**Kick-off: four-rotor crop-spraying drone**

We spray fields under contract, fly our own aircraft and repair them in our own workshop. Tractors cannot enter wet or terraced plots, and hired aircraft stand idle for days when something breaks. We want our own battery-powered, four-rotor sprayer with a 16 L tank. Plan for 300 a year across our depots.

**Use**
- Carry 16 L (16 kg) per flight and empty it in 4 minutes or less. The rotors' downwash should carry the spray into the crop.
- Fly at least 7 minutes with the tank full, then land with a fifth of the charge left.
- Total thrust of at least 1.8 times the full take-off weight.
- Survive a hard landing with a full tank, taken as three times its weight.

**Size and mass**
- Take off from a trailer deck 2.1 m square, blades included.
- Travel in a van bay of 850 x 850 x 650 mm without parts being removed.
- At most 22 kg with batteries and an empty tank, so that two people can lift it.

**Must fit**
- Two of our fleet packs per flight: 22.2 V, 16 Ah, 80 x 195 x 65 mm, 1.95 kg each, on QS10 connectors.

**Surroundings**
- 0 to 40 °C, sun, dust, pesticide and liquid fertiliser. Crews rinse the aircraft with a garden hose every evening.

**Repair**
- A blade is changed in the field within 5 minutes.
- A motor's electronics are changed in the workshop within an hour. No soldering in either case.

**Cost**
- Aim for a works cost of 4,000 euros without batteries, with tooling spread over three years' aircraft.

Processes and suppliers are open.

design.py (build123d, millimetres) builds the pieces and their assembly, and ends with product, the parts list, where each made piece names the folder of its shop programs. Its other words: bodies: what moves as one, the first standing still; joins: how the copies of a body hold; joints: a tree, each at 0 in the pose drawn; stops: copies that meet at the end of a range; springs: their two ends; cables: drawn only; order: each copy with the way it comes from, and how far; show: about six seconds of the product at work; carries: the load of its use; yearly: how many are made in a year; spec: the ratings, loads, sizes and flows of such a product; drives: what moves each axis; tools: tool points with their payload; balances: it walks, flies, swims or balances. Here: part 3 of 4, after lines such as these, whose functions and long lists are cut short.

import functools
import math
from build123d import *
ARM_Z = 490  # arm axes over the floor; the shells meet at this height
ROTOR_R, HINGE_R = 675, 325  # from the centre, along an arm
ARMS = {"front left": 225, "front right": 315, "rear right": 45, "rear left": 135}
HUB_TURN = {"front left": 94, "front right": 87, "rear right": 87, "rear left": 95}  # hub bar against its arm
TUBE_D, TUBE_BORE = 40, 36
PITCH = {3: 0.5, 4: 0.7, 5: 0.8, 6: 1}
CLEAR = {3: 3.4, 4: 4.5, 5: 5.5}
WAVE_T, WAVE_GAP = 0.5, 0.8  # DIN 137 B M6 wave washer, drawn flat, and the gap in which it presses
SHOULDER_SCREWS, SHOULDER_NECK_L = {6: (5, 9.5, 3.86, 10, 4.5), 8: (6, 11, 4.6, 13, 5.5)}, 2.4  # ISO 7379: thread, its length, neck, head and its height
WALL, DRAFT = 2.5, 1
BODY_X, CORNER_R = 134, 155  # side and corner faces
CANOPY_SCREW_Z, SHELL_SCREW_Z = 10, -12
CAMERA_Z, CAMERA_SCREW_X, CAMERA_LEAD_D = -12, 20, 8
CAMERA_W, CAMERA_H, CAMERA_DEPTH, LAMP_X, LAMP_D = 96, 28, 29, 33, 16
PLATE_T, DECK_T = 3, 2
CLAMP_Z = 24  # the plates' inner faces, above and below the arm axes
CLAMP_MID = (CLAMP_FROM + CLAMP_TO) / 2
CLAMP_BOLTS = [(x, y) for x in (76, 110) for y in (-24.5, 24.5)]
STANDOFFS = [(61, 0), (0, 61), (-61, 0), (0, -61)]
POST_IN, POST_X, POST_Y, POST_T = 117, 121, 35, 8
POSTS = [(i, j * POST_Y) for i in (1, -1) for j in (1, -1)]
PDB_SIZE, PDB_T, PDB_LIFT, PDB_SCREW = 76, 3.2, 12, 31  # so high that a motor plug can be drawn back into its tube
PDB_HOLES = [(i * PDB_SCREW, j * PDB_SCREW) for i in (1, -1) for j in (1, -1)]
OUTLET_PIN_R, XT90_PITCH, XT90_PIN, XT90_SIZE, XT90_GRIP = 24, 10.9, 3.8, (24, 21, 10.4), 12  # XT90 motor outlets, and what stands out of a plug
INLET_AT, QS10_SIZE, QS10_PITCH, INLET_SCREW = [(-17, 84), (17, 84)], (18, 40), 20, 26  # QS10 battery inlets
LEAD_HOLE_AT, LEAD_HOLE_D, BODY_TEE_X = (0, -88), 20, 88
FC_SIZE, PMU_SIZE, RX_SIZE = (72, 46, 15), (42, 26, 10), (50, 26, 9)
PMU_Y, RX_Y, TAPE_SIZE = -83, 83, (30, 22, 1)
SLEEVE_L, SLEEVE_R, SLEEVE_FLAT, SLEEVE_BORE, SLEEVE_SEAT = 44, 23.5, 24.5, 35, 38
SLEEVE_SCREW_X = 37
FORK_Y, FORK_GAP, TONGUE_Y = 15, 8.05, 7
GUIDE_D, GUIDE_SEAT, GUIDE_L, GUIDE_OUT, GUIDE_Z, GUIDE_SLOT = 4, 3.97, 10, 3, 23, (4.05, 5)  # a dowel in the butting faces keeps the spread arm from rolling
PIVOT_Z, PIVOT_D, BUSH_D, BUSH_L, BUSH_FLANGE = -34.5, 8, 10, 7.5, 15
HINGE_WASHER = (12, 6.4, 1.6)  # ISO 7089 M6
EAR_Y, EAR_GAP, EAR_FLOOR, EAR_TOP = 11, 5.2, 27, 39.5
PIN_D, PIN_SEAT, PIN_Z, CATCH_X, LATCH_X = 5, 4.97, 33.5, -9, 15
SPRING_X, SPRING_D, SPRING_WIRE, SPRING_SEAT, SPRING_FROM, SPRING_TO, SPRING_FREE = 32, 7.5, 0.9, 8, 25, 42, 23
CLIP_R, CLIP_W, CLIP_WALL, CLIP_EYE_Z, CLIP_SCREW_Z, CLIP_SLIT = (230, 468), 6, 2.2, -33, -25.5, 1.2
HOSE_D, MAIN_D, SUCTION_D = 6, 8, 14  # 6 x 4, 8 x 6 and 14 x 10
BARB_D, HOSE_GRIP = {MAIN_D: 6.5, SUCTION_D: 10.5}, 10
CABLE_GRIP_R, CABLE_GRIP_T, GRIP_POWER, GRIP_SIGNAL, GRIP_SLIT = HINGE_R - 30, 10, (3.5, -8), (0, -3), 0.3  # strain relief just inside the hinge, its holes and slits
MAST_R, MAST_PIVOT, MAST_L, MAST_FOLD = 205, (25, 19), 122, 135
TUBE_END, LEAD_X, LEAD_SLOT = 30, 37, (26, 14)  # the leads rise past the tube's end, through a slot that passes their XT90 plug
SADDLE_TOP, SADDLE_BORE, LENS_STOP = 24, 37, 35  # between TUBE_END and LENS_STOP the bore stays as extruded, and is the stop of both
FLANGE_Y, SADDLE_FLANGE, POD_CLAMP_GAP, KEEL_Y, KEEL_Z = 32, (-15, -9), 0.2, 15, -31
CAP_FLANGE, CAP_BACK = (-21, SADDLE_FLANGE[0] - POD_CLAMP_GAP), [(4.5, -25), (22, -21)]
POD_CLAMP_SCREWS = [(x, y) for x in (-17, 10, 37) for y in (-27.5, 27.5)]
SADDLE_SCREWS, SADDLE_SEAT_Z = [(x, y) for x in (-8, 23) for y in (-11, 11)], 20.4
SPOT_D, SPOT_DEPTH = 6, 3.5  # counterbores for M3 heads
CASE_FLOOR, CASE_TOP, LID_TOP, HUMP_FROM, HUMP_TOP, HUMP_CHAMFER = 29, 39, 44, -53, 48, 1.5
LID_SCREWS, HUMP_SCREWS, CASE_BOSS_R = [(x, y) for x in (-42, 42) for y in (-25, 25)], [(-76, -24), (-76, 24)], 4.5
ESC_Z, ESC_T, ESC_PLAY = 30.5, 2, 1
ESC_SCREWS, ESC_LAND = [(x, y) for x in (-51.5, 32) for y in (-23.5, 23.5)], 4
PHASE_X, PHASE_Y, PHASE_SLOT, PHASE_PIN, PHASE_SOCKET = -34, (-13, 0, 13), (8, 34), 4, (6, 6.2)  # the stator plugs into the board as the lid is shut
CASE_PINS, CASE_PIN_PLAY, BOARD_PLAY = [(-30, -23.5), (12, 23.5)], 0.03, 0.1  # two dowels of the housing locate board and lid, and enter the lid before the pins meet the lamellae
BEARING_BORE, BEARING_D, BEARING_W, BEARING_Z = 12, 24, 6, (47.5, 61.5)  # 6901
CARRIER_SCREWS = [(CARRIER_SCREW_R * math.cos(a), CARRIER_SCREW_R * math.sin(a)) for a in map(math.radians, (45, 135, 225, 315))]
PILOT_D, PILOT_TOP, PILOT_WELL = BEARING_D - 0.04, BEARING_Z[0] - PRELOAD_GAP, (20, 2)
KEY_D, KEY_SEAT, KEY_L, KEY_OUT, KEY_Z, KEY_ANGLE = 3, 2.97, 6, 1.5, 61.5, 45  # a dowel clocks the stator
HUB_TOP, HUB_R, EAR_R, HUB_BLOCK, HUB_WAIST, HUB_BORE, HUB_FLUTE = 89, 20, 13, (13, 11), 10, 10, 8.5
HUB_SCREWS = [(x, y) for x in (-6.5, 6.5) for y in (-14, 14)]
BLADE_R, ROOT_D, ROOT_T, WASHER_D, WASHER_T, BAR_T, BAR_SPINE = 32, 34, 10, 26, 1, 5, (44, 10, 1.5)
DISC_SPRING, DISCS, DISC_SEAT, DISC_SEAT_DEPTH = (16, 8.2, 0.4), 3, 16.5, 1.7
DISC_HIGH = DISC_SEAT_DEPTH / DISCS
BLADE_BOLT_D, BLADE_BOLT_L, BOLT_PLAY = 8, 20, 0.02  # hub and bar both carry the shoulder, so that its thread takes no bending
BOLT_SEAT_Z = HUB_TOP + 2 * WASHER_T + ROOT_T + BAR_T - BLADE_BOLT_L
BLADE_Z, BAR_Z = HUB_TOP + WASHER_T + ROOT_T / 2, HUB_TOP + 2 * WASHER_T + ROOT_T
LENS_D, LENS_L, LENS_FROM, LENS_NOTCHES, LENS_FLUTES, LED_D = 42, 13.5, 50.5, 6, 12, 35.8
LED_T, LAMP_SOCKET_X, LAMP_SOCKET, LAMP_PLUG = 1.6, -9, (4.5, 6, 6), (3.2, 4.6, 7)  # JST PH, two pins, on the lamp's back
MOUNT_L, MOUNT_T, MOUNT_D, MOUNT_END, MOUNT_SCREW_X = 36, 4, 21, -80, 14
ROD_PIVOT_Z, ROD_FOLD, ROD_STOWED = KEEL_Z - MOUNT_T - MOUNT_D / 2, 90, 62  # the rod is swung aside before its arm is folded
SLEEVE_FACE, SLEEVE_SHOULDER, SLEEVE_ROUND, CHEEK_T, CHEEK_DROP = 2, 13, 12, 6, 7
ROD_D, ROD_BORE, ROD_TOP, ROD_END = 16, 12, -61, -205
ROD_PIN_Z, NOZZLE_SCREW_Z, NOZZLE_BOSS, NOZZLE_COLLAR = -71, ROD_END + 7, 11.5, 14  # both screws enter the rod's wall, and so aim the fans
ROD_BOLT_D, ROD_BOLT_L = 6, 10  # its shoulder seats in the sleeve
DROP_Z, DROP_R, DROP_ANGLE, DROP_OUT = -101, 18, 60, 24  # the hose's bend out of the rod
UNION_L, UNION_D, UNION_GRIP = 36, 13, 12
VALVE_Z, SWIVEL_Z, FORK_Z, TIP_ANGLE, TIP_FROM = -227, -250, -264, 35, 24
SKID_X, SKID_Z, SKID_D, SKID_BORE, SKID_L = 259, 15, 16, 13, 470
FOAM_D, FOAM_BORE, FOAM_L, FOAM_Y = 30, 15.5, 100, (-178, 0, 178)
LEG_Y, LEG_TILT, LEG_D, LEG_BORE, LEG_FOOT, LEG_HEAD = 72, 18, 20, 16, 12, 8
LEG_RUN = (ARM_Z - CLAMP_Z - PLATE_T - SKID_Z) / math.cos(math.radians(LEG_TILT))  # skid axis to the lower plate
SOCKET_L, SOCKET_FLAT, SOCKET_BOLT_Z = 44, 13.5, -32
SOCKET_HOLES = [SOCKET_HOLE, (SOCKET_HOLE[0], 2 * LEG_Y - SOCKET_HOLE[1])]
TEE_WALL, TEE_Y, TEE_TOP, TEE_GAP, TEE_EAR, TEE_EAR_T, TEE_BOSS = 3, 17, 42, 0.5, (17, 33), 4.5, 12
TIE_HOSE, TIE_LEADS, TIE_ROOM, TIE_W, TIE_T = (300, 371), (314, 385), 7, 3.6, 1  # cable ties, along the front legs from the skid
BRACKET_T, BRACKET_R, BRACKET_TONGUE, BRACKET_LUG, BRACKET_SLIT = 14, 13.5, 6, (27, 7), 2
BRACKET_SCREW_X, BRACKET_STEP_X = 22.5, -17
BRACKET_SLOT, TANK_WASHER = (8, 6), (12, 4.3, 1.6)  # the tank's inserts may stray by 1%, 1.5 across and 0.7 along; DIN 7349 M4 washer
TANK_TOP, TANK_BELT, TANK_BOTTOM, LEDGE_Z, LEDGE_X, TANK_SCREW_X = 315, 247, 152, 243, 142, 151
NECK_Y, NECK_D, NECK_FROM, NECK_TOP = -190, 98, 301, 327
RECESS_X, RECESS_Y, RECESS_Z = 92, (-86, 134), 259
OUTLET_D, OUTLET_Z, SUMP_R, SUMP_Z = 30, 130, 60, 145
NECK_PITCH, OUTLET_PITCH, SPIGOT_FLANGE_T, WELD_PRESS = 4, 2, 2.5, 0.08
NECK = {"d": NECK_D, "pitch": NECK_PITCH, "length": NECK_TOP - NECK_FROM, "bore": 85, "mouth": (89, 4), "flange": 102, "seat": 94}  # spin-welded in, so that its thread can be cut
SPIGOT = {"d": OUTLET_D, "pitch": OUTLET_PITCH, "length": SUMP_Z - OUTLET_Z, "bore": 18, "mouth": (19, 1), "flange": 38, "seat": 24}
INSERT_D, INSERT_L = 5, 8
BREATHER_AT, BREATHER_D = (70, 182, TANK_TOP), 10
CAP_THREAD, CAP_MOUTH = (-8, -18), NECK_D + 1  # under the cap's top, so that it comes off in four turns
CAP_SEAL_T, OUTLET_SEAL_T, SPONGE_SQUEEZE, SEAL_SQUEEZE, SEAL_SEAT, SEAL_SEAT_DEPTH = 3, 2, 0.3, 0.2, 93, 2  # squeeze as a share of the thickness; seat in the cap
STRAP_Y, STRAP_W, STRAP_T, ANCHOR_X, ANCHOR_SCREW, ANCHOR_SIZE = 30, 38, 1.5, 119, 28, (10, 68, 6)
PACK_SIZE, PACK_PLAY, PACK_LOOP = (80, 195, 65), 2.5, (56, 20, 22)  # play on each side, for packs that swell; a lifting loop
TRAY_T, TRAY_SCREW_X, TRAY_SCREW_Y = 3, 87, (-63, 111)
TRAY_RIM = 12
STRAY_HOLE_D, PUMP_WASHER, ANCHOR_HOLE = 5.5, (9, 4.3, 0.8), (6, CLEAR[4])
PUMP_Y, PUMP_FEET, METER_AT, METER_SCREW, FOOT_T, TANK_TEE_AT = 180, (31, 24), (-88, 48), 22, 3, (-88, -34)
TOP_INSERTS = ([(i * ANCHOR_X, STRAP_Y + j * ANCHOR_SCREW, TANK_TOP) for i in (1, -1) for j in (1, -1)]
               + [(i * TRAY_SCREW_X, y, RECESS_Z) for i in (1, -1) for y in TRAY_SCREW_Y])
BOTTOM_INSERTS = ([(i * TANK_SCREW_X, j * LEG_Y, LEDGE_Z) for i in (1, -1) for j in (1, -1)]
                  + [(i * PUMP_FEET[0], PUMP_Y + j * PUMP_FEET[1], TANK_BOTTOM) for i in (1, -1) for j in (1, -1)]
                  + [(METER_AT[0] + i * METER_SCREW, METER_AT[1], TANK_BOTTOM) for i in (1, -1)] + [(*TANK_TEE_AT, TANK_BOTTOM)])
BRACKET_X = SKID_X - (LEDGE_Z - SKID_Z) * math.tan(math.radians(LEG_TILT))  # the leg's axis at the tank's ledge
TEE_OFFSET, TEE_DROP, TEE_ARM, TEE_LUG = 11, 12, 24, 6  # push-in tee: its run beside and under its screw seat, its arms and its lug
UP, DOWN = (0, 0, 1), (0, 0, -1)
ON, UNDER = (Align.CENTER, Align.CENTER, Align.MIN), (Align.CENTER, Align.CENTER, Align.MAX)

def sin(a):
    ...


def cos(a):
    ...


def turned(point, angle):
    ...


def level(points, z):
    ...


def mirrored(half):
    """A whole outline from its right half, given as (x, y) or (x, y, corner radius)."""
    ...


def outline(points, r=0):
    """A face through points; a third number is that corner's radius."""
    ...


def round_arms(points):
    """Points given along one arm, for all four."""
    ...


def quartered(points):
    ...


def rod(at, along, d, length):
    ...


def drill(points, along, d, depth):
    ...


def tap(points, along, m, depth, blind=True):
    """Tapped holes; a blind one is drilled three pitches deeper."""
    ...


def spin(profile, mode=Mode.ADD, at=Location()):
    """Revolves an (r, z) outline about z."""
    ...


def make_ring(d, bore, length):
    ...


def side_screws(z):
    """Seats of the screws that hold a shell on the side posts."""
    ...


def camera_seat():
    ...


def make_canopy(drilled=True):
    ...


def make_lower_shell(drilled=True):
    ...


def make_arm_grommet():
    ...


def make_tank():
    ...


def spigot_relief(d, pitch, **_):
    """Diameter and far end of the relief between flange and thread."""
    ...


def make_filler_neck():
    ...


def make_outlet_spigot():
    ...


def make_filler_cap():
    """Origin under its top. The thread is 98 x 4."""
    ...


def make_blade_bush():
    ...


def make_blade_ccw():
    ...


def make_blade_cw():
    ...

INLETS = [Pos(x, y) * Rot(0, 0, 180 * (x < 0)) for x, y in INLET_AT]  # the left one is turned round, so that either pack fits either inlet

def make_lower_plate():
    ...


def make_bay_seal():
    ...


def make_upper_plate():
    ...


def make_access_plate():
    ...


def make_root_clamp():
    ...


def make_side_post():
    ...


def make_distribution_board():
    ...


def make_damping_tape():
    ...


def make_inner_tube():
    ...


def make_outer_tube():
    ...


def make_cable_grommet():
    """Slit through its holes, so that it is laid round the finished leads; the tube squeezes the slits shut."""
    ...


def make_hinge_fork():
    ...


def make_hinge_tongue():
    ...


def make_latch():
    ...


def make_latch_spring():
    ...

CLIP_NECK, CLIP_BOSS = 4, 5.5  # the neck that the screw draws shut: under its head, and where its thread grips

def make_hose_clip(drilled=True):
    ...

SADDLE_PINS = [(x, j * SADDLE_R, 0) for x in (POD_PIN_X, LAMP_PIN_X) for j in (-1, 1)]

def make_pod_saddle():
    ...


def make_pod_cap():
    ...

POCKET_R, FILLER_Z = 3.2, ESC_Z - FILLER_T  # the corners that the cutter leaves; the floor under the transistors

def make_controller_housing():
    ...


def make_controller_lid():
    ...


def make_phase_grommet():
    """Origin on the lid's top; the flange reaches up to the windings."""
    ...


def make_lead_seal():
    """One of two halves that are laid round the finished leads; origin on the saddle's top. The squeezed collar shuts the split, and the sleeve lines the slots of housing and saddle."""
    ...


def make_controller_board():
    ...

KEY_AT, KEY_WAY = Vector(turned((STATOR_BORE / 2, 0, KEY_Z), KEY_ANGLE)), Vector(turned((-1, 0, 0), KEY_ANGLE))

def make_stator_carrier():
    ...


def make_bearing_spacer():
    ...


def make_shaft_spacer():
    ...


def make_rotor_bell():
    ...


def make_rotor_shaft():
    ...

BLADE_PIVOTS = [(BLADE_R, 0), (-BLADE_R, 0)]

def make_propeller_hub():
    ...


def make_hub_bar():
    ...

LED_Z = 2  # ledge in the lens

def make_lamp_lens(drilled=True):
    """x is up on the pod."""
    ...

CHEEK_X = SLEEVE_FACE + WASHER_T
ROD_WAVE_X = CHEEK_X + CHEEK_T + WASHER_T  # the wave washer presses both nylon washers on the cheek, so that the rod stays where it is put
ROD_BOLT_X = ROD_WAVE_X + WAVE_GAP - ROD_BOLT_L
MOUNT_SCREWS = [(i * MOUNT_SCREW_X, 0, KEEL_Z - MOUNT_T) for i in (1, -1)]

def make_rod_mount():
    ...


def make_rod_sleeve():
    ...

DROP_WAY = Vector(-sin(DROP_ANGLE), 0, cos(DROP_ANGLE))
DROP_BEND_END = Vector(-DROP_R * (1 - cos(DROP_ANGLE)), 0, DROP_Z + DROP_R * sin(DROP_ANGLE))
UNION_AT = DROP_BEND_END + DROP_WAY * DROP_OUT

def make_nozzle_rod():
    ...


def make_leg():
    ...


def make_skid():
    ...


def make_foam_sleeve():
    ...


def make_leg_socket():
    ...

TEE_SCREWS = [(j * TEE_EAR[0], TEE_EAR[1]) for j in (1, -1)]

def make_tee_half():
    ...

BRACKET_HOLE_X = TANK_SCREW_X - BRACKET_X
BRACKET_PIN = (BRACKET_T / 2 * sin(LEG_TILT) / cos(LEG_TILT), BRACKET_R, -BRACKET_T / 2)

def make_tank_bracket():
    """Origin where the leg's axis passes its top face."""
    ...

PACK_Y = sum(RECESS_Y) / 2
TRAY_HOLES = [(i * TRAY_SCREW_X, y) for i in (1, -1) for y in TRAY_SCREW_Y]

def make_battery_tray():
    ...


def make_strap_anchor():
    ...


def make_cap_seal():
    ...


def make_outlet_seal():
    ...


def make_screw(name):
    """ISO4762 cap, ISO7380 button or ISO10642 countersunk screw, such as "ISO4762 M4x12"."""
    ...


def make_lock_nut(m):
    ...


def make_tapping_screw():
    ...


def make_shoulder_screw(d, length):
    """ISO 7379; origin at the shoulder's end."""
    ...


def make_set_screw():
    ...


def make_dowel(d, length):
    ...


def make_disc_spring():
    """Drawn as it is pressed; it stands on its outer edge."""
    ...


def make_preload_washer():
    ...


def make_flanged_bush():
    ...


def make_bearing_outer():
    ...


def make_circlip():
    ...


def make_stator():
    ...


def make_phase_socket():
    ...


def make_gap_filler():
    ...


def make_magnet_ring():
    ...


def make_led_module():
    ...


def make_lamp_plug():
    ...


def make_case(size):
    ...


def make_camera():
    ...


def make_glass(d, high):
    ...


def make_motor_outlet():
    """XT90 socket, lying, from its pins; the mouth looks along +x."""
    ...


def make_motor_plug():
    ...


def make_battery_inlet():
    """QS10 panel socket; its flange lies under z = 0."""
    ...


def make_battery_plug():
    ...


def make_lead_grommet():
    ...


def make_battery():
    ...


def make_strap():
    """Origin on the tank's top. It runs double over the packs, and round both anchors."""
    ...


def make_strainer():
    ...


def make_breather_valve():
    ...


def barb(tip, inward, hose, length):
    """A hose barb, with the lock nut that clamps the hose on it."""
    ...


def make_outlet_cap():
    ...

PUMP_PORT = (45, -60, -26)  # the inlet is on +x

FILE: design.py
def make_pump():
    x, y, z = PUMP_PORT
    with BuildPart() as pump:
        with BuildSketch():
            RectangleRounded(2 * PUMP_FEET[0] + 14, 2 * PUMP_FEET[1] + 14, 6)
        extrude(amount=-FOOT_T)
        add(rod((0, -30, z), (0, 1, 0), 48, 75))
        with BuildSketch(Plane.XY.offset(-FOOT_T)):
            add(outline(mirrored([(21, -78, 12), (26, -28, 2)])))
        extrude(amount=-46)
        with Locations(*[(i * 19, v, -49) for i in (1, -1) for v in (-34, -58)], (0, -73, -49)):
            Cylinder(2.8, 2, align=UNDER)  # cover screws
        barb((x, y, z), (-1, 0, 0), SUCTION_D, 30)
        barb((-x, y, z), (1, 0, 0), MAIN_D, 30)
        drill([(x, y, z)], (-1, 0, 0), 7.5, x)
        drill([(-x, y, z)], (1, 0, 0), 4.5, x)
        drill(level(quartered([PUMP_FEET]), 0), DOWN, STRAY_HOLE_D, FOOT_T)
    return pump.part


METER_PORT = (32, -TEE_DROP)

def make_flowmeter():
    y, z = METER_PORT
    with BuildPart() as meter:
        with BuildSketch():
            SlotCenterToCenter(2 * METER_SCREW, 11)
        extrude(amount=-FOOT_T)
        Cylinder(17, 24, align=UNDER)
        for j in (1, -1):
            barb((0, j * y, z), (0, -j, 0), MAIN_D, y)
        drill([(0, -y, z)], (0, 1, 0), 4.5, 2 * y)
        drill([(i * METER_SCREW, 0, 0) for i in (1, -1)], DOWN, STRAY_HOLE_D, FOOT_T)
    return meter.part


def make_hose_tee(branch, feed):
    """Its screw seat is at the origin, and the run lies along y."""
    middle = Vector(-TEE_OFFSET, 0, -TEE_DROP)
    with BuildPart() as tee:
        add(rod(middle - (0, TEE_ARM, 0), (0, 1, 0), 14, 2 * TEE_ARM))
        add(rod(middle, branch, 13, TEE_ARM))
        with BuildSketch():
            with Locations((-3, 0)):
                SlotOverall(15, 9)
        extrude(amount=-TEE_LUG)
        drill([middle - (0, TEE_ARM, 0)], (0, 1, 0), 5, 2 * TEE_ARM)
        drill([middle], branch, 4.5, TEE_ARM)
        for mouth, d in (((0, 1, 0), HOSE_D), ((0, -1, 0), HOSE_D), (branch, feed)):
            drill([middle + Vector(mouth) * TEE_ARM], -Vector(mouth), d, HOSE_GRIP)
        drill([(0, 0, 0)], DOWN, CLEAR[4], TEE_LUG)
    return tee.part


def make_union():
    r, mid = UNION_D / 2, UNION_L / 2
    with BuildPart() as union:
        spin([(4, 3), (4, 0), (r, 0), (r, mid - 6), (r - 1.5, mid - 3), (r - 1.5, mid + 3), (r, mid + 6), (r, UNION_L), (4, UNION_L), (4, UNION_L - 3), (HOSE_D / 2, UNION_L - 3),
              (HOSE_D / 2, UNION_L - UNION_GRIP), (2, UNION_L - UNION_GRIP), (2, UNION_GRIP), (HOSE_D / 2, UNION_GRIP), (HOSE_D / 2, 3)])
    return union.part


def make_union_collar():
    with BuildPart() as collar:
        spin([(HOSE_D / 2 + 0.1, -3), (4, -3), (4, 0), (5, 0), (5, 1.5), (UNION_D / 2, 1.5), (UNION_D / 2, 4, 0.8), (HOSE_D / 2 + 0.1, 4)])
    return collar.part


def make_drop_hose():
    with BuildPart() as hose:
        with BuildLine():
            rise = Line((0, 0, ROD_END + NOZZLE_COLLAR - UNION_GRIP), (0, 0, DROP_Z))
            TangentArc(rise @ 1, DROP_BEND_END, tangent=UP)
            Line(DROP_BEND_END, UNION_AT + DROP_WAY * UNION_GRIP)
        with BuildSketch(Plane(rise @ 0)):
            Circle(HOSE_D / 2)
            Circle(2, mode=Mode.SUBTRACT)
        sweep()
    return hose.part


TIP_WAYS = [Vector(0, j * sin(TIP_ANGLE), -cos(TIP_ANGLE)) for j in (1, -1)]
TIP_SEATS = [Location(Plane(way * TIP_FROM + (0, 0, FORK_Z), x_dir=(1, 0, 0), z_dir=way)) for way in TIP_WAYS]  # x lies across the lean
TIP_STEM, TIP_GRIP, TIP_PLAY = 15, 8, 0.1
TIP_LUG, TIP_LUG_Z, TIP_TURN = (18, 4, 2.5), 3, 90  # quarter-turn bayonet: across both lugs, their width and height; its stop sets the fan across the lean


def tip_lugs(play=0, turn=0):
    """Outline of a stem's two lugs, or of the room that they sweep in a turn."""
    r, half = TIP_LUG[0] / 2 + play, TIP_LUG[1] / 2 + play
    with BuildSketch() as lugs:
        for angle in {0, turn}:
            Rectangle(4 * r, 2 * half, rotation=angle)
        for start in (0, 180) if turn else ():
            add(outline([(0, 0), *(turned((2 * r, 0), start + a) for a in (0, turn / 2, turn))]))
        Circle(r, mode=Mode.INTERSECT)
    return lugs.face()


def make_nozzle_body():
    """Its push-in inlet stands in the rod's bore, and comes out with the hose once the screw is drawn."""
    seat, inlet, top = ROD_D / 2, ROD_BORE / 2 - 0.5, ROD_END + NOZZLE_COLLAR
    with BuildPart() as body:
        spin([(0, top), (inlet, top), (inlet, ROD_END), (seat, ROD_END), (seat, top), (9.6, top), (9.6, ROD_END - 1), (11.5, ROD_END - 2), (11.5, ROD_END - 5), (8, ROD_END - 6),
              (8, SWIVEL_Z + 5), (13, SWIVEL_Z + 4), (13, SWIVEL_Z - 6), (11.5, SWIVEL_Z - 7), (11, FORK_Z - 6, 5), (0, FORK_Z - 8)])
        spin([(0, -11), (6, -11, 1.5), (6.5, 0), (7, 12), (13, 12), (13, 26, 2), (7.5, 27), (7.5, 42, 1.5), (0, 42)], at=Pos(0, 0, VALVE_Z) * Rot(0, -90, 0))  # anti-drip valve
        with Locations(Pos(-19, 0, VALVE_Z) * Rot(0, -90, 0)):
            with PolarLocations(13, 8):
                Box(3, 2.5, 12)
        for way in TIP_WAYS:
            add(rod((0, 0, FORK_Z), way, TIP_STEM, TIP_FROM + TIP_GRIP))
        add([seat * Solid.extrude(Pos(0, 0, TIP_LUG_Z) * tip_lugs(), (0, 0, TIP_LUG[2])) for seat in TIP_SEATS])
        add(rod((NOZZLE_BOSS, 0, NOZZLE_SCREW_Z), (-1, 0, 0), 7, NOZZLE_BOSS - seat))
        tap([(NOZZLE_BOSS, 0, NOZZLE_SCREW_Z)], (-1, 0, 0), 3, NOZZLE_BOSS - inlet - 1, blind=False)
        drill([(0, 0, top)], DOWN, HOSE_D, UNION_GRIP)
        drill([(0, 0, top)], DOWN, 2.8, top - FORK_Z + 1)
        for way in TIP_WAYS:
            drill([(0, 0, FORK_Z)], way, 4, TIP_FROM + TIP_GRIP)
    return body.part


def make_nozzle_tip():
    with BuildPart() as tip:
        bore = (TIP_STEM + TIP_PLAY) / 2
        spin([(bore, 0), (11.5, 0), (11.5, 13, 1.5), (8.5, 13), (8, 19, 1.5), (4.5, 19), (4, 22, 1), (0.6, 22), (0.6, 18), (2, 17), (2, TIP_GRIP), (bore, TIP_GRIP)])
        extrude(Rot(0, 0, TIP_TURN) * tip_lugs(TIP_PLAY), TIP_LUG_Z, mode=Mode.SUBTRACT)
        extrude(Pos(0, 0, TIP_LUG_Z) * tip_lugs(TIP_PLAY, TIP_TURN), TIP_LUG[2] + TIP_PLAY, mode=Mode.SUBTRACT)
        with PolarLocations(11.5, 6):
            Box(3, 3, 11, align=ON)
        with Locations((0, 0, 22)):
            Box(12, 1.4, 1.5, align=UNDER, mode=Mode.SUBTRACT)  # the fan's slit, along x: the two sheets leave apart, and their edges 62 degrees from plumb
    return tip.part


TIE_OFFSET = (LEG_D + TIE_ROOM) / 2  # from the leg's axis to what is tied to it


def make_cable_tie():
    """Round the leg, and a hose or the leads on its +y side."""
    lean = math.degrees(math.asin((LEG_D - TIE_ROOM) / 2 / TIE_OFFSET))
    with BuildPart() as tie:
        with BuildSketch():
            for grow, mode in ((TIE_T, Mode.ADD), (0, Mode.SUBTRACT)):
                with BuildSketch(mode=mode):
                    leg, room = LEG_D / 2 + grow, TIE_ROOM / 2 + grow
                    Circle(leg)
                    with Locations((0, TIE_OFFSET)):
                        Circle(room)
                    add(outline(mirrored([(leg * cos(lean), leg * sin(lean)), (room * cos(lean), TIE_OFFSET + room * sin(lean))])))
        extrude(amount=TIE_W / 2, both=True)
        with Locations((-LEG_D / 2 - TIE_T / 2, 0)):
            Box(4, 5, TIE_W + 2, align=(Align.MAX, Align.CENTER, Align.CENTER))
    return tie.part


def make_skid_plug():
    with BuildPart() as plug:
        spin([(0, 5), (SKID_D / 2 + 0.5, 5, 1.5), (SKID_D / 2 + 0.5, 0), (SKID_BORE / 2 + 0.3, 0), (SKID_BORE / 2 + 0.3, -11), (SKID_BORE / 2 - 1, -12), (0, -12)])
    return plug.part


MAST_STALK = 5


def make_mast_base():
    """Drawn about the arm's axis, z; x and y are across the arm and up."""
    half = MAST_STALK / 2
    sweep_room = [(-half, 0), (-half, 15), (15, 15), turned((half, 20), -MAST_FOLD), turned((half, 0), -MAST_FOLD)]
    with BuildPart() as base:
        with BuildSketch():
            Circle(TUBE_D / 2 + 2.5)
            with Locations(MAST_PIVOT):
                Circle(9.5)
            Circle(TUBE_D / 2, mode=Mode.SUBTRACT)
        extrude(amount=6, both=True)
        with BuildSketch():
            with Locations(MAST_PIVOT):
                Circle(5.2)
                add(outline(sweep_room))
        extrude(amount=3, both=True, mode=Mode.SUBTRACT)
        add(rod((*MAST_PIVOT, -6), UP, 4, 12))
    return base.part


def make_mast():
    with BuildPart() as mast:
        Cylinder(5, 6)
        add(rod((0, 0, 0), (0, 1, 0), MAST_STALK, MAST_L))
        Hole(2.03)
    return mast.part


def make_antenna():
    with BuildPart() as puck:
        spin([(0, 0), (MAST_STALK / 2, 0), (MAST_STALK / 2, -8), (6, -8), (7, 0), (26, 0, 2), (26, 12, 5), (0, 14)])
    return puck.part


def make_insert():
    with BuildPart() as insert:
        Cylinder(INSERT_D / 2, INSERT_L, align=UNDER)
        Hole(2)
    return insert.part


# ================================================================ places
BODY = Pos(0, 0, ARM_Z)
ARM = [BODY * Rot(0, 0, a) for a in ARMS.values()]
HINGE = [a * Pos(HINGE_R, 0, 0) for a in ARM]
POD = [a * Pos(ROTOR_R, 0, 0) for a in ARM]
ROTOR = [p * Rot(0, 0, HUB_TURN[name]) for p, name in zip(POD, ARMS)]
BLADE = [r * Rot(0, 0, a) * Pos(BLADE_R, 0, BLADE_Z) for r in ROTOR for a in (0, 180)]
DISC_STACK = [r * Pos(x, y, BAR_Z + BAR_T - DISC_SEAT_DEPTH) for r in ROTOR for x, y in BLADE_PIVOTS]
SIDE = [Rot(0, 0, 0), Rot(0, 0, 180)]
SKID = [s * Pos(SKID_X, 0, SKID_Z) * Rot(0, -LEG_TILT, 0) for s in SIDE]
LEG = [s * Pos(0, j * LEG_Y, 0) for s in SKID for j in (-1, 1)]
FRONT_LEG = {1: LEG[0] * SIDE[1], -1: LEG[3]}  # right and left, with y toward the nose
TIES = [FRONT_LEG[i] * Pos(0, 0, s) for i in (1, -1) for s in TIE_HOSE] + [LEG[0] * Pos(0, 0, s) for s in TIE_LEADS]
BRACKET = [s * Pos(BRACKET_X, j * LEG_Y, LEDGE_Z) for s in SIDE for j in (-1, 1)]
LAMP = [p * Location(Plane((LENS_FROM, 0, 0), x_dir=UP, z_dir=(1, 0, 0))) for p in POD]
LAMP_SEAT = [p * Pos(LAMP_SOCKET_X, 0, LED_Z - LED_T - 1) for p in LAMP]
CLIP = [a * Pos(r, 0, 0) for a in ARM for r in CLIP_R]
UNDERSIDE, DECK_Z = -CLAMP_Z - PLATE_T, CLAMP_Z + PLATE_T
PDB_Z = PDB_LIFT - CLAMP_Z
OUTLET = [a * Pos(OUTLET_PIN_R, 0, PDB_Z + PDB_T) for a in ARM]
CAMERA = BODY * Location(camera_seat())
MAST_BASE = ARM[2] * Location(Plane((MAST_R, 0, 0), x_dir=(0, 1, 0), z_dir=(1, 0, 0)))
MAST = MAST_BASE * Pos(*MAST_PIVOT) * Rot(0, 0, -MAST_FOLD)
CAP_Z = NECK_TOP + CAP_SEAL_T * (1 - SPONGE_SQUEEZE)
OUTLET_CAP = Pos(0, 0, OUTLET_Z - OUTLET_SEAL_T * (1 - SEAL_SQUEEZE))
PUMP, METER = Pos(0, PUMP_Y, TANK_BOTTOM), Pos(*METER_AT, TANK_BOTTOM)
TEES = [BODY * s * Pos(BODY_TEE_X, 0, UNDERSIDE) for s in SIDE] + [Pos(*TANK_TEE_AT, TANK_BOTTOM) * Rot(0, 0, -90)]
AVIONICS_Z = DECK_Z + TAPE_SIZE[2]
SOCKET_BOLTS = [k for k, (x, y) in enumerate(round_arms(CLAMP_BOLTS)) if abs(x) > 90]  # these clamp bolts go on into the leg sockets
X, Y = Vector(1, 0, 0), Vector(0, 1, 0)


def facing(at, way=UP):
    """A place whose z looks along `way`: a screw's head, a nut's top."""
    return Location(Plane(at, z_dir=way))


def spots(frames, points, way=UP):
    return [f * facing(p, way) for f in frames for p in points]


FEET = spots([PUMP], level(quartered([PUMP_FEET]), -FOOT_T), DOWN) + spots([METER], [(i * METER_SCREW, 0, -FOOT_T) for i in (1, -1)], DOWN)


if __name__ == "__main__":
    @functools.cache
    def one(make, *sizes):
        return make(*sizes)

    assembly = Compound(children=[
        BODY * Pos(0, 0, UNDERSIDE) * make_lower_plate(),  # Lower plate-1
        BODY * Pos(0, 0, UNDERSIDE) * make_bay_seal(),  # Bay seal-1
        BODY * Pos(0, 0, CLAMP_Z) * make_upper_plate(),  # Upper plate-1
        BODY * Pos(0, 0, DECK_Z) * make_access_plate(),  # Access plate-1
        BODY * make_canopy(),  # Canopy-1
        BODY * make_lower_shell(),  # Lower shell-1
        *[a * Rot(flip, 0, 0) * one(make_root_clamp) for flip in (180, 0) for a in ARM],  # Root clamp
        *[p * make_screw("ISO4762 M4x60") for p in spots([BODY], level(round_arms(CLAMP_BOLTS), DECK_Z))],  # Clamp bolt
        *[p * make_lock_nut(4) for k, p in enumerate(spots([BODY], level(round_arms(CLAMP_BOLTS), UNDERSIDE), DOWN)) if k not in SOCKET_BOLTS],  # Clamp nut
        *[a * facing((CLAMP_MID, 0, j * DECK_Z), (0, 0, j)) * make_screw("ISO7380 M3x10") for j in (-1, 1) for a in ARM],  # Locating screw
        *[BODY * Pos(0, y, 0) * SIDE[side < 0] * one(make_side_post) for side, y in POSTS],  # Side post
        *[BODY * facing((side * POST_X, y, j * DECK_Z), (0, 0, j)) * make_screw("ISO7380 M3x8") for j in (-1, 1) for side, y in POSTS],  # Post screw
        *[BODY * Location(s) * make_screw("ISO7380 M3x8") for z in (SHELL_SCREW_Z, CANOPY_SCREW_Z) for s in side_screws(z)],  # Shell screw
        *[p * one(make_ring, 6, 3, 2 * CLAMP_Z) for p in spots([BODY], level(STANDOFFS, -CLAMP_Z))],  # Standoff
        *[p * make_screw("ISO7380 M3x10") for p in spots([BODY], level(STANDOFFS, UNDERSIDE), DOWN) + spots([BODY], level(STANDOFFS, DECK_Z + DECK_T))],  # Standoff screw
        ARM[2] * Pos(0, 0, PDB_Z) * make_distribution_board(),  # Distribution board-1
        *[p * one(make_ring, 6, 3.2, PDB_LIFT) for p in spots(ARM[2:3], level(PDB_HOLES, -CLAMP_Z))],  # Board spacer
        *[p * make_screw("ISO7380 M3x25") for p in spots(ARM[2:3], level(PDB_HOLES, PDB_Z + PDB_T))],  # Board bolt
        *[p * make_lock_nut(3) for p in spots(ARM[2:3], level(PDB_HOLES, UNDERSIDE), DOWN)],  # Board nut
        *[p * one(make_motor_outlet) for p in OUTLET],  # Motor outlet
        *[p * one(make_motor_plug) for p in OUTLET],  # Motor plug
        *[BODY * Pos(0, 0, UNDERSIDE) * p * one(make_battery_inlet) for p in INLETS],  # Battery inlet
        *[BODY * Pos(x, y + j * INLET_SCREW, -CLAMP_Z) * make_screw("ISO7380 M3x8") for x, y in INLET_AT for j in (1, -1)],  # Inlet screw
        *[BODY * Pos(0, 0, UNDERSIDE) * p * one(make_battery_plug) for p in INLETS],  # Battery plug
        BODY * Pos(*LEAD_HOLE_AT, UNDERSIDE) * make_lead_grommet(),  # Lead grommet-1
        *[BODY * Pos(*p) * one(make_damping_tape) for p in ((-18, 0, DECK_Z + DECK_T), (18, 0, DECK_Z + DECK_T), (0, PMU_Y, DECK_Z), (0, RX_Y, DECK_Z))],  # Damping tape
        BODY * Pos(0, 0, AVIONICS_Z + DECK_T) * make_case(FC_SIZE),  # Flight controller-1
        BODY * Pos(0, PMU_Y, AVIONICS_Z) * make_case(PMU_SIZE),  # Power module-1
        BODY * Pos(0, RX_Y, AVIONICS_Z) * make_case(RX_SIZE),  # Receiver-1
        CAMERA * make_camera(),  # Camera-1
        *[CAMERA * Pos(i * LAMP_X, 0, CAMERA_DEPTH - 2) * one(make_glass, LAMP_D, 2) for i in (1, -1)],  # Headlamp
        CAMERA * Pos(0, -2, CAMERA_DEPTH - 2) * make_glass(10, 3),  # Camera lens-1
        *[p * make_screw("ISO7380 M3x8") for p in spots([CAMERA], [(i * CAMERA_SCREW_X, 0, -WALL) for i in (1, -1)], DOWN)],  # Camera screw
        *[a * one(make_inner_tube) for a in ARM],  # Inner tube
        *[a * one(make_outer_tube) for a in ARM],  # Outer tube
        *[p * one(make_arm_grommet) for p in spots(ARM, [(CORNER_R, 0, 0)], X)],  # Arm grommet
        *[a * Location(Plane.YZ.offset(CABLE_GRIP_R)) * one(make_cable_grommet) for a in ARM],  # Cable grommet
        *[h * one(make_hinge_fork) for h in HINGE],  # Hinge fork
        *[h * one(make_hinge_tongue) for h in HINGE],  # Hinge tongue
        *[h * facing((i * SLEEVE_SCREW_X, j * SLEEVE_FLAT, 0), Y * j) * make_screw("ISO7380 M3x6") for h in HINGE for i in (-1, 1) for j in (-1, 1)],  # Sleeve screw
        *[h * facing((0, j * TONGUE_Y, PIVOT_Z), Y * j) * one(make_flanged_bush) for h in HINGE for j in (-1, 1)],  # Hinge bush
        *[p * one(make_shoulder_screw, PIVOT_D, 2 * FORK_Y) for p in spots(HINGE, [(0, -FORK_Y, PIVOT_Z)], Y)],  # Hinge bolt
        *[p * one(make_ring, *HINGE_WASHER) for p in spots(HINGE, [(0, -FORK_Y, PIVOT_Z)], -Y)],  # Hinge washer
        *[h * facing((0, -FORK_Y - HINGE_WASHER[2], PIVOT_Z), -Y) * make_lock_nut(6) for h in HINGE],  # Hinge nut
        *[h * one(make_latch) for h in HINGE],  # Latch
        *[h * Pos(SPRING_X, 0, SPRING_FROM) * one(make_latch_spring) for h in HINGE],  # Latch spring
        *[p * one(make_dowel, PIN_D, 2 * EAR_Y) for p in spots(HINGE, [(CATCH_X, -EAR_Y, PIN_Z)], Y)],  # Catch pin
        *[p * one(make_dowel, PIN_D, 2 * EAR_Y) for p in spots(HINGE, [(LATCH_X, -EAR_Y, PIN_Z)], Y)],  # Latch pin
        *[p * one(make_dowel, GUIDE_D, GUIDE_L) for p in spots(HINGE, [(GUIDE_OUT, 0, GUIDE_Z)], -X)],  # Guide pin
        *[c * one(make_hose_clip) for c in CLIP],  # Hose clip
        *[p * one(make_tapping_screw) for p in spots(CLIP, [(0, -CLIP_NECK, CLIP_SCREW_Z)], -Y)],  # Clip screw
        MAST_BASE * make_mast_base(),  # Mast base-1
        MAST * make_mast(),  # Mast-1
        MAST * facing((0, MAST_L, 0), Y) * make_antenna(),  # Antenna-1
        *[p * one(make_pod_saddle) for p in POD],  # Pod saddle
        *[p * one(make_pod_cap) for p in POD],  # Pod cap
        *[p * make_screw("ISO4762 M4x20") for p in spots(POD, level(POD_CLAMP_SCREWS, CAP_FLANGE[0]), DOWN)],  # Pod clamp screw
        *[p * make_lock_nut(4) for p in spots(POD, level(POD_CLAMP_SCREWS, SADDLE_FLANGE[1]))],  # Pod clamp nut
        *[p * facing(at, (0, at[1], 0)) * one(make_set_screw) for p in POD for at in SADDLE_PINS],  # Saddle pin screw
        *[p * make_screw("ISO7380 M4x8") for p in spots(POD, level(SADDLE_SCREWS, SADDLE_SEAT_Z), DOWN)],  # Saddle screw
        *[p * one(make_controller_housing) for p in POD],  # Controller housing
        *[p * one(make_controller_lid) for p in POD],  # Controller lid
        *[p * make_screw("ISO4762 M3x16") for p in spots(POD, level(LID_SCREWS, SADDLE_TOP + SPOT_DEPTH), DOWN)],  # Lid screw
        *[p * make_screw("ISO4762 M3x12") for p in spots(POD, level(HUMP_SCREWS, HUMP_TOP - SPOT_DEPTH))],  # Hump screw
        *[p * Pos(0, 0, ESC_Z) * one(make_controller_board) for p in POD],  # Controller board
        *[p * Pos(PHASE_X, 0, LID_TOP) * one(make_phase_grommet) for p in POD],  # Phase grommet
        *[p * Pos(PHASE_X, y, ESC_Z + ESC_T) * one(make_phase_socket) for p in POD for y in PHASE_Y],  # Phase socket
        *[p * Pos(LEAD_X, 0, SADDLE_TOP) * s * one(make_lead_seal) for p in POD for s in SIDE],  # Lead seal
        *[p * one(make_dowel, KEY_D, LID_TOP - SADDLE_TOP) for p in spots(POD, level(CASE_PINS, SADDLE_TOP))],  # Lid dowel
        *[p * Pos(0, 0, FILLER_Z) * one(make_gap_filler) for p in POD],  # Thermal filler
        *[p * make_screw("ISO7380 M3x6") for p in spots(POD, level(ESC_SCREWS, ESC_Z + ESC_T))],  # Board screw
        *[p * one(make_stator_carrier) for p in POD],  # Stator carrier
        *[p * make_screw("ISO10642 M4x12") for p in spots(POD, level(CARRIER_SCREWS, CASE_TOP), DOWN)],  # Carrier screw
        *[p * one(make_stator) for p in POD],  # Stator
        *[p * one(make_dowel, KEY_D, KEY_L) for p in spots(POD, [KEY_AT - KEY_WAY * KEY_OUT], KEY_WAY)],  # Stator key
        *[p * Pos(0, 0, z) * one(make_bearing_outer) for p in POD for z in BEARING_Z],  # Bearing outer ring
        *[r * Pos(0, 0, z) * one(make_ring, 15.8, BEARING_BORE, BEARING_W) for r in ROTOR for z in BEARING_Z],  # Bearing inner ring
        *[r * Pos(0, 0, BEARING_Z[0] + BEARING_W) * one(make_bearing_spacer) for r in ROTOR],  # Bearing spacer
        *[p * Pos(0, 0, PILOT_TOP) * one(make_preload_washer) for p in POD],  # Preload washer
        *[r * Pos(0, 0, BEARING_Z[1] + BEARING_W) * one(make_shaft_spacer) for r in ROTOR],  # Shaft spacer
        *[r * one(make_rotor_shaft) for r in ROTOR],  # Rotor shaft
        *[r * Pos(0, 0, BEARING_Z[0] - 1) * one(make_circlip) for r in ROTOR],  # Circlip
        *[r * one(make_rotor_bell) for r in ROTOR],  # Rotor bell
        *[r * one(make_magnet_ring) for r in ROTOR],  # Magnet ring
        *[r * one(make_propeller_hub) for r in ROTOR],  # Propeller hub
        *[p * make_screw("ISO4762 M4x16") for p in spots(ROTOR, level(HUB_SCREWS, HUB_TOP))],  # Hub screw
        *[r * Pos(0, 0, BAR_Z) * one(make_hub_bar) for r in ROTOR],  # Hub bar
        *[b * Pos(0, 0, z) * one(make_ring, WASHER_D, BLADE_BOLT_D + 0.2, WASHER_T) for b in BLADE for z in (-ROOT_T / 2 - WASHER_T, ROOT_T / 2)],  # Blade washer
        *[p * Pos(0, 0, (n + n % 2) * DISC_HIGH) * Rot(180 * (n % 2), 0, 0) * one(make_disc_spring) for p in DISC_STACK for n in range(DISCS)],  # Blade disc spring
        *[b * one(make_blade_bush) for b in BLADE],  # Blade bush
        *[p * one(make_shoulder_screw, BLADE_BOLT_D, BLADE_BOLT_L) for p in spots(ROTOR, level(BLADE_PIVOTS, BOLT_SEAT_Z))],  # Blade bolt
        *[b * one(make_blade_ccw) for b in BLADE[0:2] + BLADE[4:6]],  # Blade CCW
        *[b * one(make_blade_cw) for b in BLADE[2:4] + BLADE[6:8]],  # Blade CW
        *[p * one(make_lamp_lens) for p in LAMP],  # Lamp lens
        *[p * Pos(0, 0, LED_Z) * one(make_led_module) for p in LAMP],  # Lamp module
        *[p * one(make_lamp_plug) for p in LAMP_SEAT],  # Lamp plug
        *[p * one(make_rod_mount) for p in POD],  # Rod mount
        *[p * make_screw("ISO4762 M3x10") for p in spots(POD, MOUNT_SCREWS, DOWN)],  # Mount screw
        *[p * one(make_rod_sleeve) for p in POD],  # Rod sleeve
        *[p * one(make_ring, 12, ROD_BOLT_D + 0.2, WASHER_T) for p in spots(POD, [(x, 0, ROD_PIVOT_Z) for x in (SLEEVE_FACE, CHEEK_X + CHEEK_T)], X)],  # Rod washer
        *[p * one(make_ring, 12, 6.4, WAVE_T) for p in spots(POD, [(ROD_WAVE_X, 0, ROD_PIVOT_Z)], X)],  # Rod wave washer
        *[p * one(make_shoulder_screw, ROD_BOLT_D, ROD_BOLT_L) for p in spots(POD, [(ROD_BOLT_X, 0, ROD_PIVOT_Z)], X)],  # Rod bolt
        *[p * one(make_set_screw) for p in spots(POD, [(MOUNT_D / 2, 0, ROD_PIN_Z)], X)],  # Rod pin screw
        *[p * one(make_nozzle_rod) for p in POD],  # Nozzle rod
        *[p * one(make_drop_hose) for p in POD],  # Drop hose
        *[p * one(make_union) for p in spots(POD, [UNION_AT], DROP_WAY)],  # Union
        *[p * facing(UNION_AT + DROP_WAY * s, DROP_WAY * j) * one(make_union_collar) for p in POD for s, j in ((0, -1), (UNION_L, 1))],  # Union collar
        *[p * one(make_nozzle_body) for p in POD],  # Nozzle body
        *[p * make_screw("ISO7380 M3x5") for p in spots(POD, [(NOZZLE_BOSS, 0, NOZZLE_SCREW_Z)], X)],  # Nozzle screw
        *[p * seat * one(make_nozzle_tip) for p in POD for seat in TIP_SEATS],  # Nozzle tip
        *[g * Pos(0, 0, LEG_RUN) * one(make_leg_socket) for g in LEG],  # Leg socket
        *[p * make_screw("ISO7380 M4x10") for p in spots([BODY], level(quartered(SOCKET_HOLES[1:]), -CLAMP_Z))],  # Socket screw
        *[g * one(make_leg) for g in LEG],  # Leg
        *[p * make_screw("ISO7380 M4x35") for p in spots(LEG, [(0, -SOCKET_FLAT, LEG_RUN + SOCKET_BOLT_Z)], -Y)],  # Leg bolt
        *[p * make_lock_nut(4) for p in spots(LEG, [(0, SOCKET_FLAT, LEG_RUN + SOCKET_BOLT_Z)], Y)],  # Leg nut
        *[g * s * one(make_tee_half) for g in LEG for s in SIDE],  # Tee half
        *[p * make_screw("ISO4762 M3x14") for p in spots(LEG, [(TEE_EAR_T, y, z) for y, z in TEE_SCREWS], X)],  # Tee screw
        *[p * make_screw("ISO4762 M3x30") for p in spots(LEG, [(TEE_BOSS, 0, 0)], X)],  # Skid bolt
        *[p * make_lock_nut(3) for p in spots(LEG, [*((-TEE_EAR_T, y, z) for y, z in TEE_SCREWS), (-TEE_BOSS, 0, 0)], -X)],  # Tee nut
        *[s * one(make_skid) for s in SKID],  # Skid
        *[p * one(make_foam_sleeve) for p in spots(SKID, [(0, y - FOAM_L / 2, 0) for y in FOAM_Y], Y)],  # Foam sleeve
        *[s * facing((0, j * SKID_L / 2, 0), Y * j) * one(make_skid_plug) for s in SKID for j in (-1, 1)],  # Skid plug
        *[t * one(make_cable_tie) for t in TIES],  # Cable tie

        *[b * one(make_tank_bracket) for b in BRACKET],  # Tank bracket
        *[p * make_screw("ISO4762 M4x14") for p in spots(BRACKET, [(BRACKET_SCREW_X, -BRACKET_LUG[1], -BRACKET_T / 2)], -Y)],  # Bracket screw
        *[p * one(make_set_screw) for p in spots(BRACKET, [BRACKET_PIN], Y)],  # Bracket pin screw
        *[p * one(make_ring, *TANK_WASHER) for p in spots(BRACKET, [(BRACKET_HOLE_X, 0, -BRACKET_TONGUE)], DOWN)],  # Tank washer
        *[p * make_screw("ISO4762 M4x14") for p in spots(BRACKET, [(BRACKET_HOLE_X, 0, -BRACKET_TONGUE - TANK_WASHER[2])], DOWN)],  # Tank screw
        Pos() * make_tank(),  # Tank-1
        Pos(0, NECK_Y, NECK_FROM) * make_filler_neck(),  # Filler neck-1
        facing((0, 0, SUMP_Z), DOWN) * make_outlet_spigot(),  # Outlet spigot-1
        *[p * one(make_insert) for p in spots([Pos()], TOP_INSERTS) + spots([Pos()], BOTTOM_INSERTS, DOWN)],  # Tank insert
        Pos(*BREATHER_AT) * make_breather_valve(),  # Breather valve-1
        Pos(0, NECK_Y, NECK_TOP - NECK["mouth"][1]) * make_strainer(),  # Strainer-1
        Pos(0, NECK_Y, CAP_Z - CAP_SEAL_T) * make_cap_seal(),  # Cap seal-1
        Pos(0, NECK_Y, CAP_Z) * make_filler_cap(),  # Filler cap-1
        OUTLET_CAP * make_outlet_seal(),  # Outlet seal-1
        OUTLET_CAP * make_outlet_cap(),  # Outlet cap-1
        PUMP * make_pump(),  # Pump-1
        METER * make_flowmeter(),  # Flowmeter-1
        *[p * one(make_ring, *PUMP_WASHER) for p in FEET],  # Pump washer
        *[p * Pos(0, 0, PUMP_WASHER[2]) * make_screw("ISO7380 M4x10") for p in FEET],  # Pump screw
        *[t * one(make_hose_tee, DOWN, HOSE_D) for t in TEES[:2]],  # Hose tee
        TEES[2] * make_hose_tee((-1, 0, 0), MAIN_D),  # Main tee-1
        *[p * make_screw("ISO4762 M4x16") for p in spots(TEES[:2], [(0, 0, -TEE_LUG)], DOWN)],  # Hose tee screw
        TEES[2] * facing((0, 0, -TEE_LUG), DOWN) * make_screw("ISO4762 M4x12"),  # Main tee screw-1
        *[p * make_lock_nut(4) for p in spots(TEES[:2], [(0, 0, PLATE_T)])],  # Hose tee nut
        Pos(0, 0, RECESS_Z) * make_battery_tray(),  # Battery tray-1
        *[p * make_screw("ISO7380 M4x20") for p in spots([Pos()], level(TRAY_HOLES, RECESS_Z + TRAY_RIM))],  # Tray screw
        *[Pos(i * PACK_SIZE[0] / 2, PACK_Y, RECESS_Z + TRAY_T) * one(make_battery) for i in (-1, 1)],  # Battery
        *[Pos(i * ANCHOR_X, STRAP_Y, TANK_TOP) * one(make_strap_anchor) for i in (1, -1)],  # Strap anchor
        *[Pos(x, y, z + ANCHOR_SIZE[2]) * make_screw("ISO7380 M4x12") for x, y, z in TOP_INSERTS[:4]],  # Anchor screw
        Pos(0, STRAP_Y, TANK_TOP) * make_strap(),  # Strap-1
    ])


# ================================================================ product
def made(material, finish, **more):
    return {"material": material, "finish": finish, **more}


def bought(name, finish, material, grams, **more):
    return {"bought": name, "finish": finish, "material": material, "grams": grams, **more}


def thread(male, d, pitch, start, end):
    return {"male": male, "d": d, "pitch": pitch, "from": list(start), "to": list(end)}


ALU, LAMINATE, NYLON = "aluminium 6061-T6", "phenolic laminate", "PA6-GF30"
CARBON, BLACK, SILVER, RED = "#1c1c1e plastic", "#19191b anodised aluminium", "aluminium", "#d8122a plastic"
MADE = {
    "Lower plate": made(LAMINATE, CARBON), "Upper plate": made(LAMINATE, CARBON), "Access plate": made(LAMINATE, CARBON), "Battery tray": made("acetal (POM)", "#f6f4f1 plastic"),
    "Canopy": made("ASA", RED), "Lower shell": made("ASA", RED), "Arm grommet": made("rubber EPDM", "black rubber"), "Cable grommet": made("rubber EPDM", "black rubber"),
    "Phase grommet": made("rubber EPDM", "black rubber"), "Lead seal": made("rubber EPDM", "black rubber"),
    "Root clamp": made(ALU, BLACK), "Side post": made(ALU, BLACK), "Damping tape": made("foam", "grey foam"),
    "Distribution board": made("FR4", "#141414 plastic"), "Controller board": made("FR4", "green plastic"),
    "Hinge fork": made(ALU, BLACK), "Hinge tongue": made(ALU, BLACK), "Latch": made("aluminium 7075-T6", BLACK), "Latch spring": made("stainless steel 304", "stainless steel"),
    "Hose clip": made("PA6", "black plastic"), "Pod saddle": made(ALU, SILVER), "Pod cap": made(ALU, SILVER),
    "Controller housing": made(ALU, SILVER), "Controller lid": made(ALU, SILVER), "Stator carrier": made(ALU, SILVER), "Rotor bell": made(ALU, SILVER),
    "Bearing spacer": made(ALU, SILVER), "Shaft spacer": made(ALU, SILVER), "Rotor shaft": made("stainless steel 420", "stainless steel"),
    "Propeller hub": made(ALU, SILVER), "Hub bar": made(ALU, SILVER), "Blade CCW": made(NYLON, "#2e2d2c plastic"), "Blade CW": made(NYLON, "#2e2d2c plastic"),
    "Blade bush": made("brass C360", "brass"), "Lamp lens": made("PC", "#e9e9ea plastic"), "Rod mount": made(ALU, BLACK), "Rod sleeve": made(ALU, BLACK),
    "Leg socket": made(ALU, BLACK), "Tee half": made(NYLON, "black plastic"), "Skid": made(ALU, BLACK), "Foam sleeve": made("foam", "#262524 foam"), "Tank bracket": made(ALU, BLACK),
    "Tank": made("HDPE", "#f6f4f1 plastic"),
    **{name: made("HDPE", "#f6f4f1 plastic", threads=[thread(True, s["d"], s["pitch"], (0, 0, s["length"]), (0, 0, spigot_relief(**s)[1]))]) for name, s in (("Filler neck", NECK), ("Outlet spigot", SPIGOT))},
    "Filler cap": made("PP", "#0a74f0 plastic", threads=[thread(False, NECK_D, NECK_PITCH, *((0, 0, z) for z in CAP_THREAD))]),
    "Cap seal": made("foam", "black foam"), "Outlet seal": made("silicone", "white rubber"), "Strap anchor": made(ALU, BLACK)}
# Every screw that ends in tapped metal is set with medium thread locker; the others have nylon-insert nuts.
# The 6901 bearings are ordered as 2RS, with a rubber seal on each side.
STANDARD = {
    "ISO4762 M4x60": ["Clamp bolt"], "ISO4762 M4x20": ["Pod clamp screw"], "ISO4762 M4x16": ["Hub screw", "Hose tee screw"], "ISO4762 M4x14": ["Bracket screw", "Tank screw"],
    "ISO4762 M4x12": ["Main tee screw"], "DIN137 M6": ["Rod wave washer"], "ISO4026 M4x5": ["Saddle pin screw", "Rod pin screw", "Bracket pin screw"],
    "ISO4762 M3x30": ["Skid bolt"], "ISO4762 M3x16": ["Lid screw"], "ISO4762 M3x14": ["Tee screw"], "ISO4762 M3x12": ["Hump screw"], "ISO4762 M3x10": ["Mount screw"],
    "ISO7380 M4x35": ["Leg bolt"], "ISO7380 M4x20": ["Tray screw"], "ISO7380 M4x12": ["Anchor screw"], "ISO7380 M4x10": ["Socket screw", "Pump screw"], "ISO7380 M4x8": ["Saddle screw"],
    "ISO7380 M3x25": ["Board bolt"], "ISO7380 M3x10": ["Locating screw", "Standoff screw"], "ISO7380 M3x8": ["Post screw", "Shell screw", "Inlet screw", "Camera screw"],
    "ISO7380 M3x6": ["Sleeve screw", "Board screw"], "ISO7380 M3x5": ["Nozzle screw"], "ISO10642 M4x12": ["Carrier screw"], "TAPPING 2.2x9.5": ["Clip screw"],
    "ISO10511 M3": ["Board nut", "Tee nut"], "ISO10511 M4": ["Clamp nut", "Pod clamp nut", "Leg nut", "Hose tee nut"], "ISO7040 M6": ["Hinge nut"], "ISO7089 M4": ["Pump washer"], "ISO7089 M6": ["Hinge washer"],
    "ISO2338 5x22": ["Catch pin", "Latch pin"], "ISO2338 4x10": ["Guide pin"], "ISO2338 3x6": ["Stator key"], "ISO2338 3x20": ["Lid dowel"], "INSERT M4x8": ["Tank insert"], "BEARING 6901": ["Bearing outer ring", "Bearing inner ring"]}
DARK_SCREWS = ("Pod clamp screw", "Pod clamp nut", "Saddle pin screw", "Rod pin screw", "Bracket pin screw", "Nozzle screw", "Shell screw", "Clip screw", "Hinge nut", "Hinge washer")
MOTOR = "frameless outrunner motor 9016, 110 rpm/V, 44.4 V 80 A, with 4 mm phase pins and resin-sealed windings"
FPV, MAST_UNIT, UNION = "FPV camera with twin lamps 12 V 8 W", "folding antenna mast with torque hinge, for 40 mm tube", "push-in union, 6 mm tube, 10 bar"
SHOULDER_THREAD = {d: [thread(True, m, PITCH[m], (0, 0, -SHOULDER_NECK_L), (0, 0, -length))] for d, (m, length, *_) in SHOULDER_SCREWS.items()}
UNITS = {
    # Carbon tube is bought cut to length; its cross holes are drilled in a jig
    **{name: bought(f"roll-wrapped carbon fibre tube {d} x {bore}, 3K twill", CARBON, "carbon fibre", grams) for name, d, bore, grams in (
        ("Inner tube", TUBE_D, TUBE_BORE, 93), ("Outer tube", TUBE_D, TUBE_BORE, 138), ("Leg", LEG_D, LEG_BORE, 79), ("Nozzle rod", ROD_D, ROD_BORE, 19))},
    "Phase socket": bought("4 mm board socket with solder peg and spring lamellae that float 0.4 mm each way, 100 A", "gold", "brass", 0.9),
    "Thermal filler": bought("two-part silicone thermal gap filler, 4 W/mK, dispensed and cured in place", "grey rubber", "silicone", 2.4),
    "Bay seal": bought("self-adhesive closed-cell EPDM sponge strip 3 x 2.4", "black foam", "foam", 1),
    "Stator": bought(MOTOR, "copper", "electrical steel and copper", 430), "Magnet ring": bought(MOTOR, "#111112 paint", "steel and NdFeB", 185),
    "Circlip": bought("shaft circlip DIN 471 12 x 1, groove 11.5 x 1.1", "blackened spring steel", "spring steel", 0.5),
    "Hinge bolt": bought("shoulder screw 8 x 30, M6, ISO 7379, 12.9", "zinc flake steel", "alloy steel 12.9", 19, threads=SHOULDER_THREAD[PIVOT_D]),
    "Blade bolt": bought("shoulder screw 8 x 20, M6, ISO 7379, A2, with locking patch", "stainless steel", "stainless steel 304", 15, threads=SHOULDER_THREAD[BLADE_BOLT_D]),
    "Rod bolt": bought("shoulder screw 6 x 10, M5, ISO 7379, A2, with locking patch", "blackened steel", "stainless steel 304", 6, threads=SHOULDER_THREAD[ROD_BOLT_D]),
    "Blade disc spring": bought("disc spring DIN 2093 C, 16 x 8.2 x 0.4, 154 N, 0.9 high when free", "stainless steel", "stainless spring steel 301", 0.47, flexible=True),
    "Preload washer": bought("wave spring washer for bearing 6901, 23.6 x 20.8 x 0.3, 35 N, 2.5 high when free", "bright steel", "spring steel", 0.25, flexible=True),
    "Rod washer": bought("nylon thrust washer 6.2 x 12 x 1", "black plastic", "PA6", 0.1),
    "Hinge bush": bought("flanged composite bush 8 x 10 x 7.5, flange 15", "tin-plated steel", "mild steel strip with sintered bronze and PTFE lining", 2.33),
    "Tank washer": bought("heavy washer DIN 7349 M4, 12 x 1.6, A2", "stainless steel", "stainless steel 304", 1.24),
    "Blade washer": bought("nylon thrust washer 8.2 x 26 x 1", "white plastic", "PA6", 0.5),
    "Standoff": bought("aluminium round standoff M3 x 48, female-female", BLACK, "aluminium", 3, threads=[thread(False, 3, 0.5, (0, 0, z), (0, 0, CLAMP_Z + (z - CLAMP_Z) / 2)) for z in (0, 2 * CLAMP_Z)]),
    "Board spacer": bought("nylon spacer 3.2 x 6 x 12", "white plastic", "PA6", 0.3),
    "Motor outlet": bought("XT90PW keyed socket 90 A", "yellow plastic", "PA6 and brass", 9), "Motor plug": bought("XT90 keyed plug 90 A", "yellow plastic", "PA6 and brass", 7),
    "Battery inlet": bought("QS10 keyed anti-spark panel socket 180 A, 400 A peak", "black plastic", "PA6 and brass", 38, threads=[thread(False, 3, 0.5, (0, j * INLET_SCREW, 0), (0, j * INLET_SCREW, -6)) for j in (1, -1)]),
    "Battery plug": bought("QS10 keyed plug 180 A, 400 A peak", "black plastic", "PA6 and brass", 32),
    "Battery": bought("lithium polymer flight pack 22.2 V 16 Ah 25 C with lifting loop, thermistor and a protection board that acts on charge only and never cuts the discharge", "#e6e3e2 plastic", "lithium polymer cells", 1950),
    "Lead grommet": bought("rubber membrane grommet for four leads, 20 mm hole, 3 mm panel, IP65", "black rubber", "rubber", 3.5, flexible=True),
    "Flight controller": bought("agricultural flight controller with IMU, barometer and two battery voltage inputs 5 V 3 W", "#2b2b2e paint", "aluminium", 87),
    "Power module": bought("power module 12 to 60 V in, 5 V and 12 V 3 A out", "black plastic", "ABS", 28),
    "Receiver": bought("2.4 GHz control and video receiver 12 V 3 W", "black plastic", "ABS", 18),
    "Camera": bought(FPV, "#101012 plastic", "ABS", 52, threads=[thread(False, 3, 0.5, (i * CAMERA_SCREW_X, 0, 0), (i * CAMERA_SCREW_X, 0, 8)) for i in (1, -1)]),
    "Headlamp": bought(FPV, "#f4f2e6 plastic", "PC", 1), "Camera lens": bought(FPV, "#6d7590 plastic", "glass", 1),
    "Mast base": bought(MAST_UNIT, BLACK, "aluminium", 17), "Mast": bought(MAST_UNIT, CARBON, "carbon fibre", 5),
    "Antenna": bought("GNSS antenna with compass 5 V 0.5 W", "white plastic", "ABS", 32),
    "Lamp module": bought("round potted LED module 12 V 1 W, works from 9 V, with JST PH socket", "white plastic", "aluminium", 5),
    "Lamp plug": bought("JST PH keyed plug, two pins, 2 A", "white plastic", "PA6 and brass", 0.2),
    "Drop hose": bought("polyurethane hose 6 x 4, 10 bar", "#ececec plastic", "TPU", 3, flexible=True),
    "Union": bought(UNION, "black plastic", "PBT", 5), "Union collar": bought(UNION, "#1646d8 plastic", "acetal", 0.4),
    "Nozzle body": bought("twin nozzle body for a 16 mm rod, with 6 mm push-in inlet, anti-drip valve, strainer and two bayonet outlets, 10 bar", "#1b1b1c plastic", "PA6", 34,
                          threads=[thread(False, 3, PITCH[3], (NOZZLE_BOSS, 0, NOZZLE_SCREW_Z), (ROD_D / 2, 0, NOZZLE_SCREW_Z))]),
    "Nozzle tip": bought("flat fan nozzle tip 110-015, keyed in a bayonet cap with its seal, 0.6 L/min at 3 bar", "#1fcf96 plastic", "acetal", 6),
    "Skid plug": bought("rubber tube end plug 16 x 1.5", "black rubber", "rubber", 3),
    "Breather valve": bought("snap-in breather and safety valve for a 10 mm hole, opens both ways at 0.02 bar", "white rubber", "silicone", 1),
    "Cable tie": bought("cable tie 3.6 mm, UV-proof", "black plastic", "PA6", 0.5, flexible=True),
    "Strainer": bought("filler strainer basket, 88 mm rim", "white plastic", "PP", 16),
    "Outlet cap": bought("tank outlet cap M30 x 2 with swivel elbow barb and lock nut for 14 x 10 hose", "black plastic", "PP", 11, threads=[thread(False, OUTLET_D, OUTLET_PITCH, (0, 0, 2), (0, 0, 11))]),
    "Pump": bought("brushless diaphragm pump 44 V 60 W, 5 L/min, 3.5 bar, with driver and hose nuts", "black plastic", "PA6 and steel", 388),
    "Flowmeter": bought("pulse flowmeter 0.2 to 6 L/min, 5 V, with hose nuts", "black plastic", "acetal", 30),
    "Hose tee": bought("push-in tee with mounting lug, 3 x 6 mm, 10 bar", "black plastic", "PBT", 10),
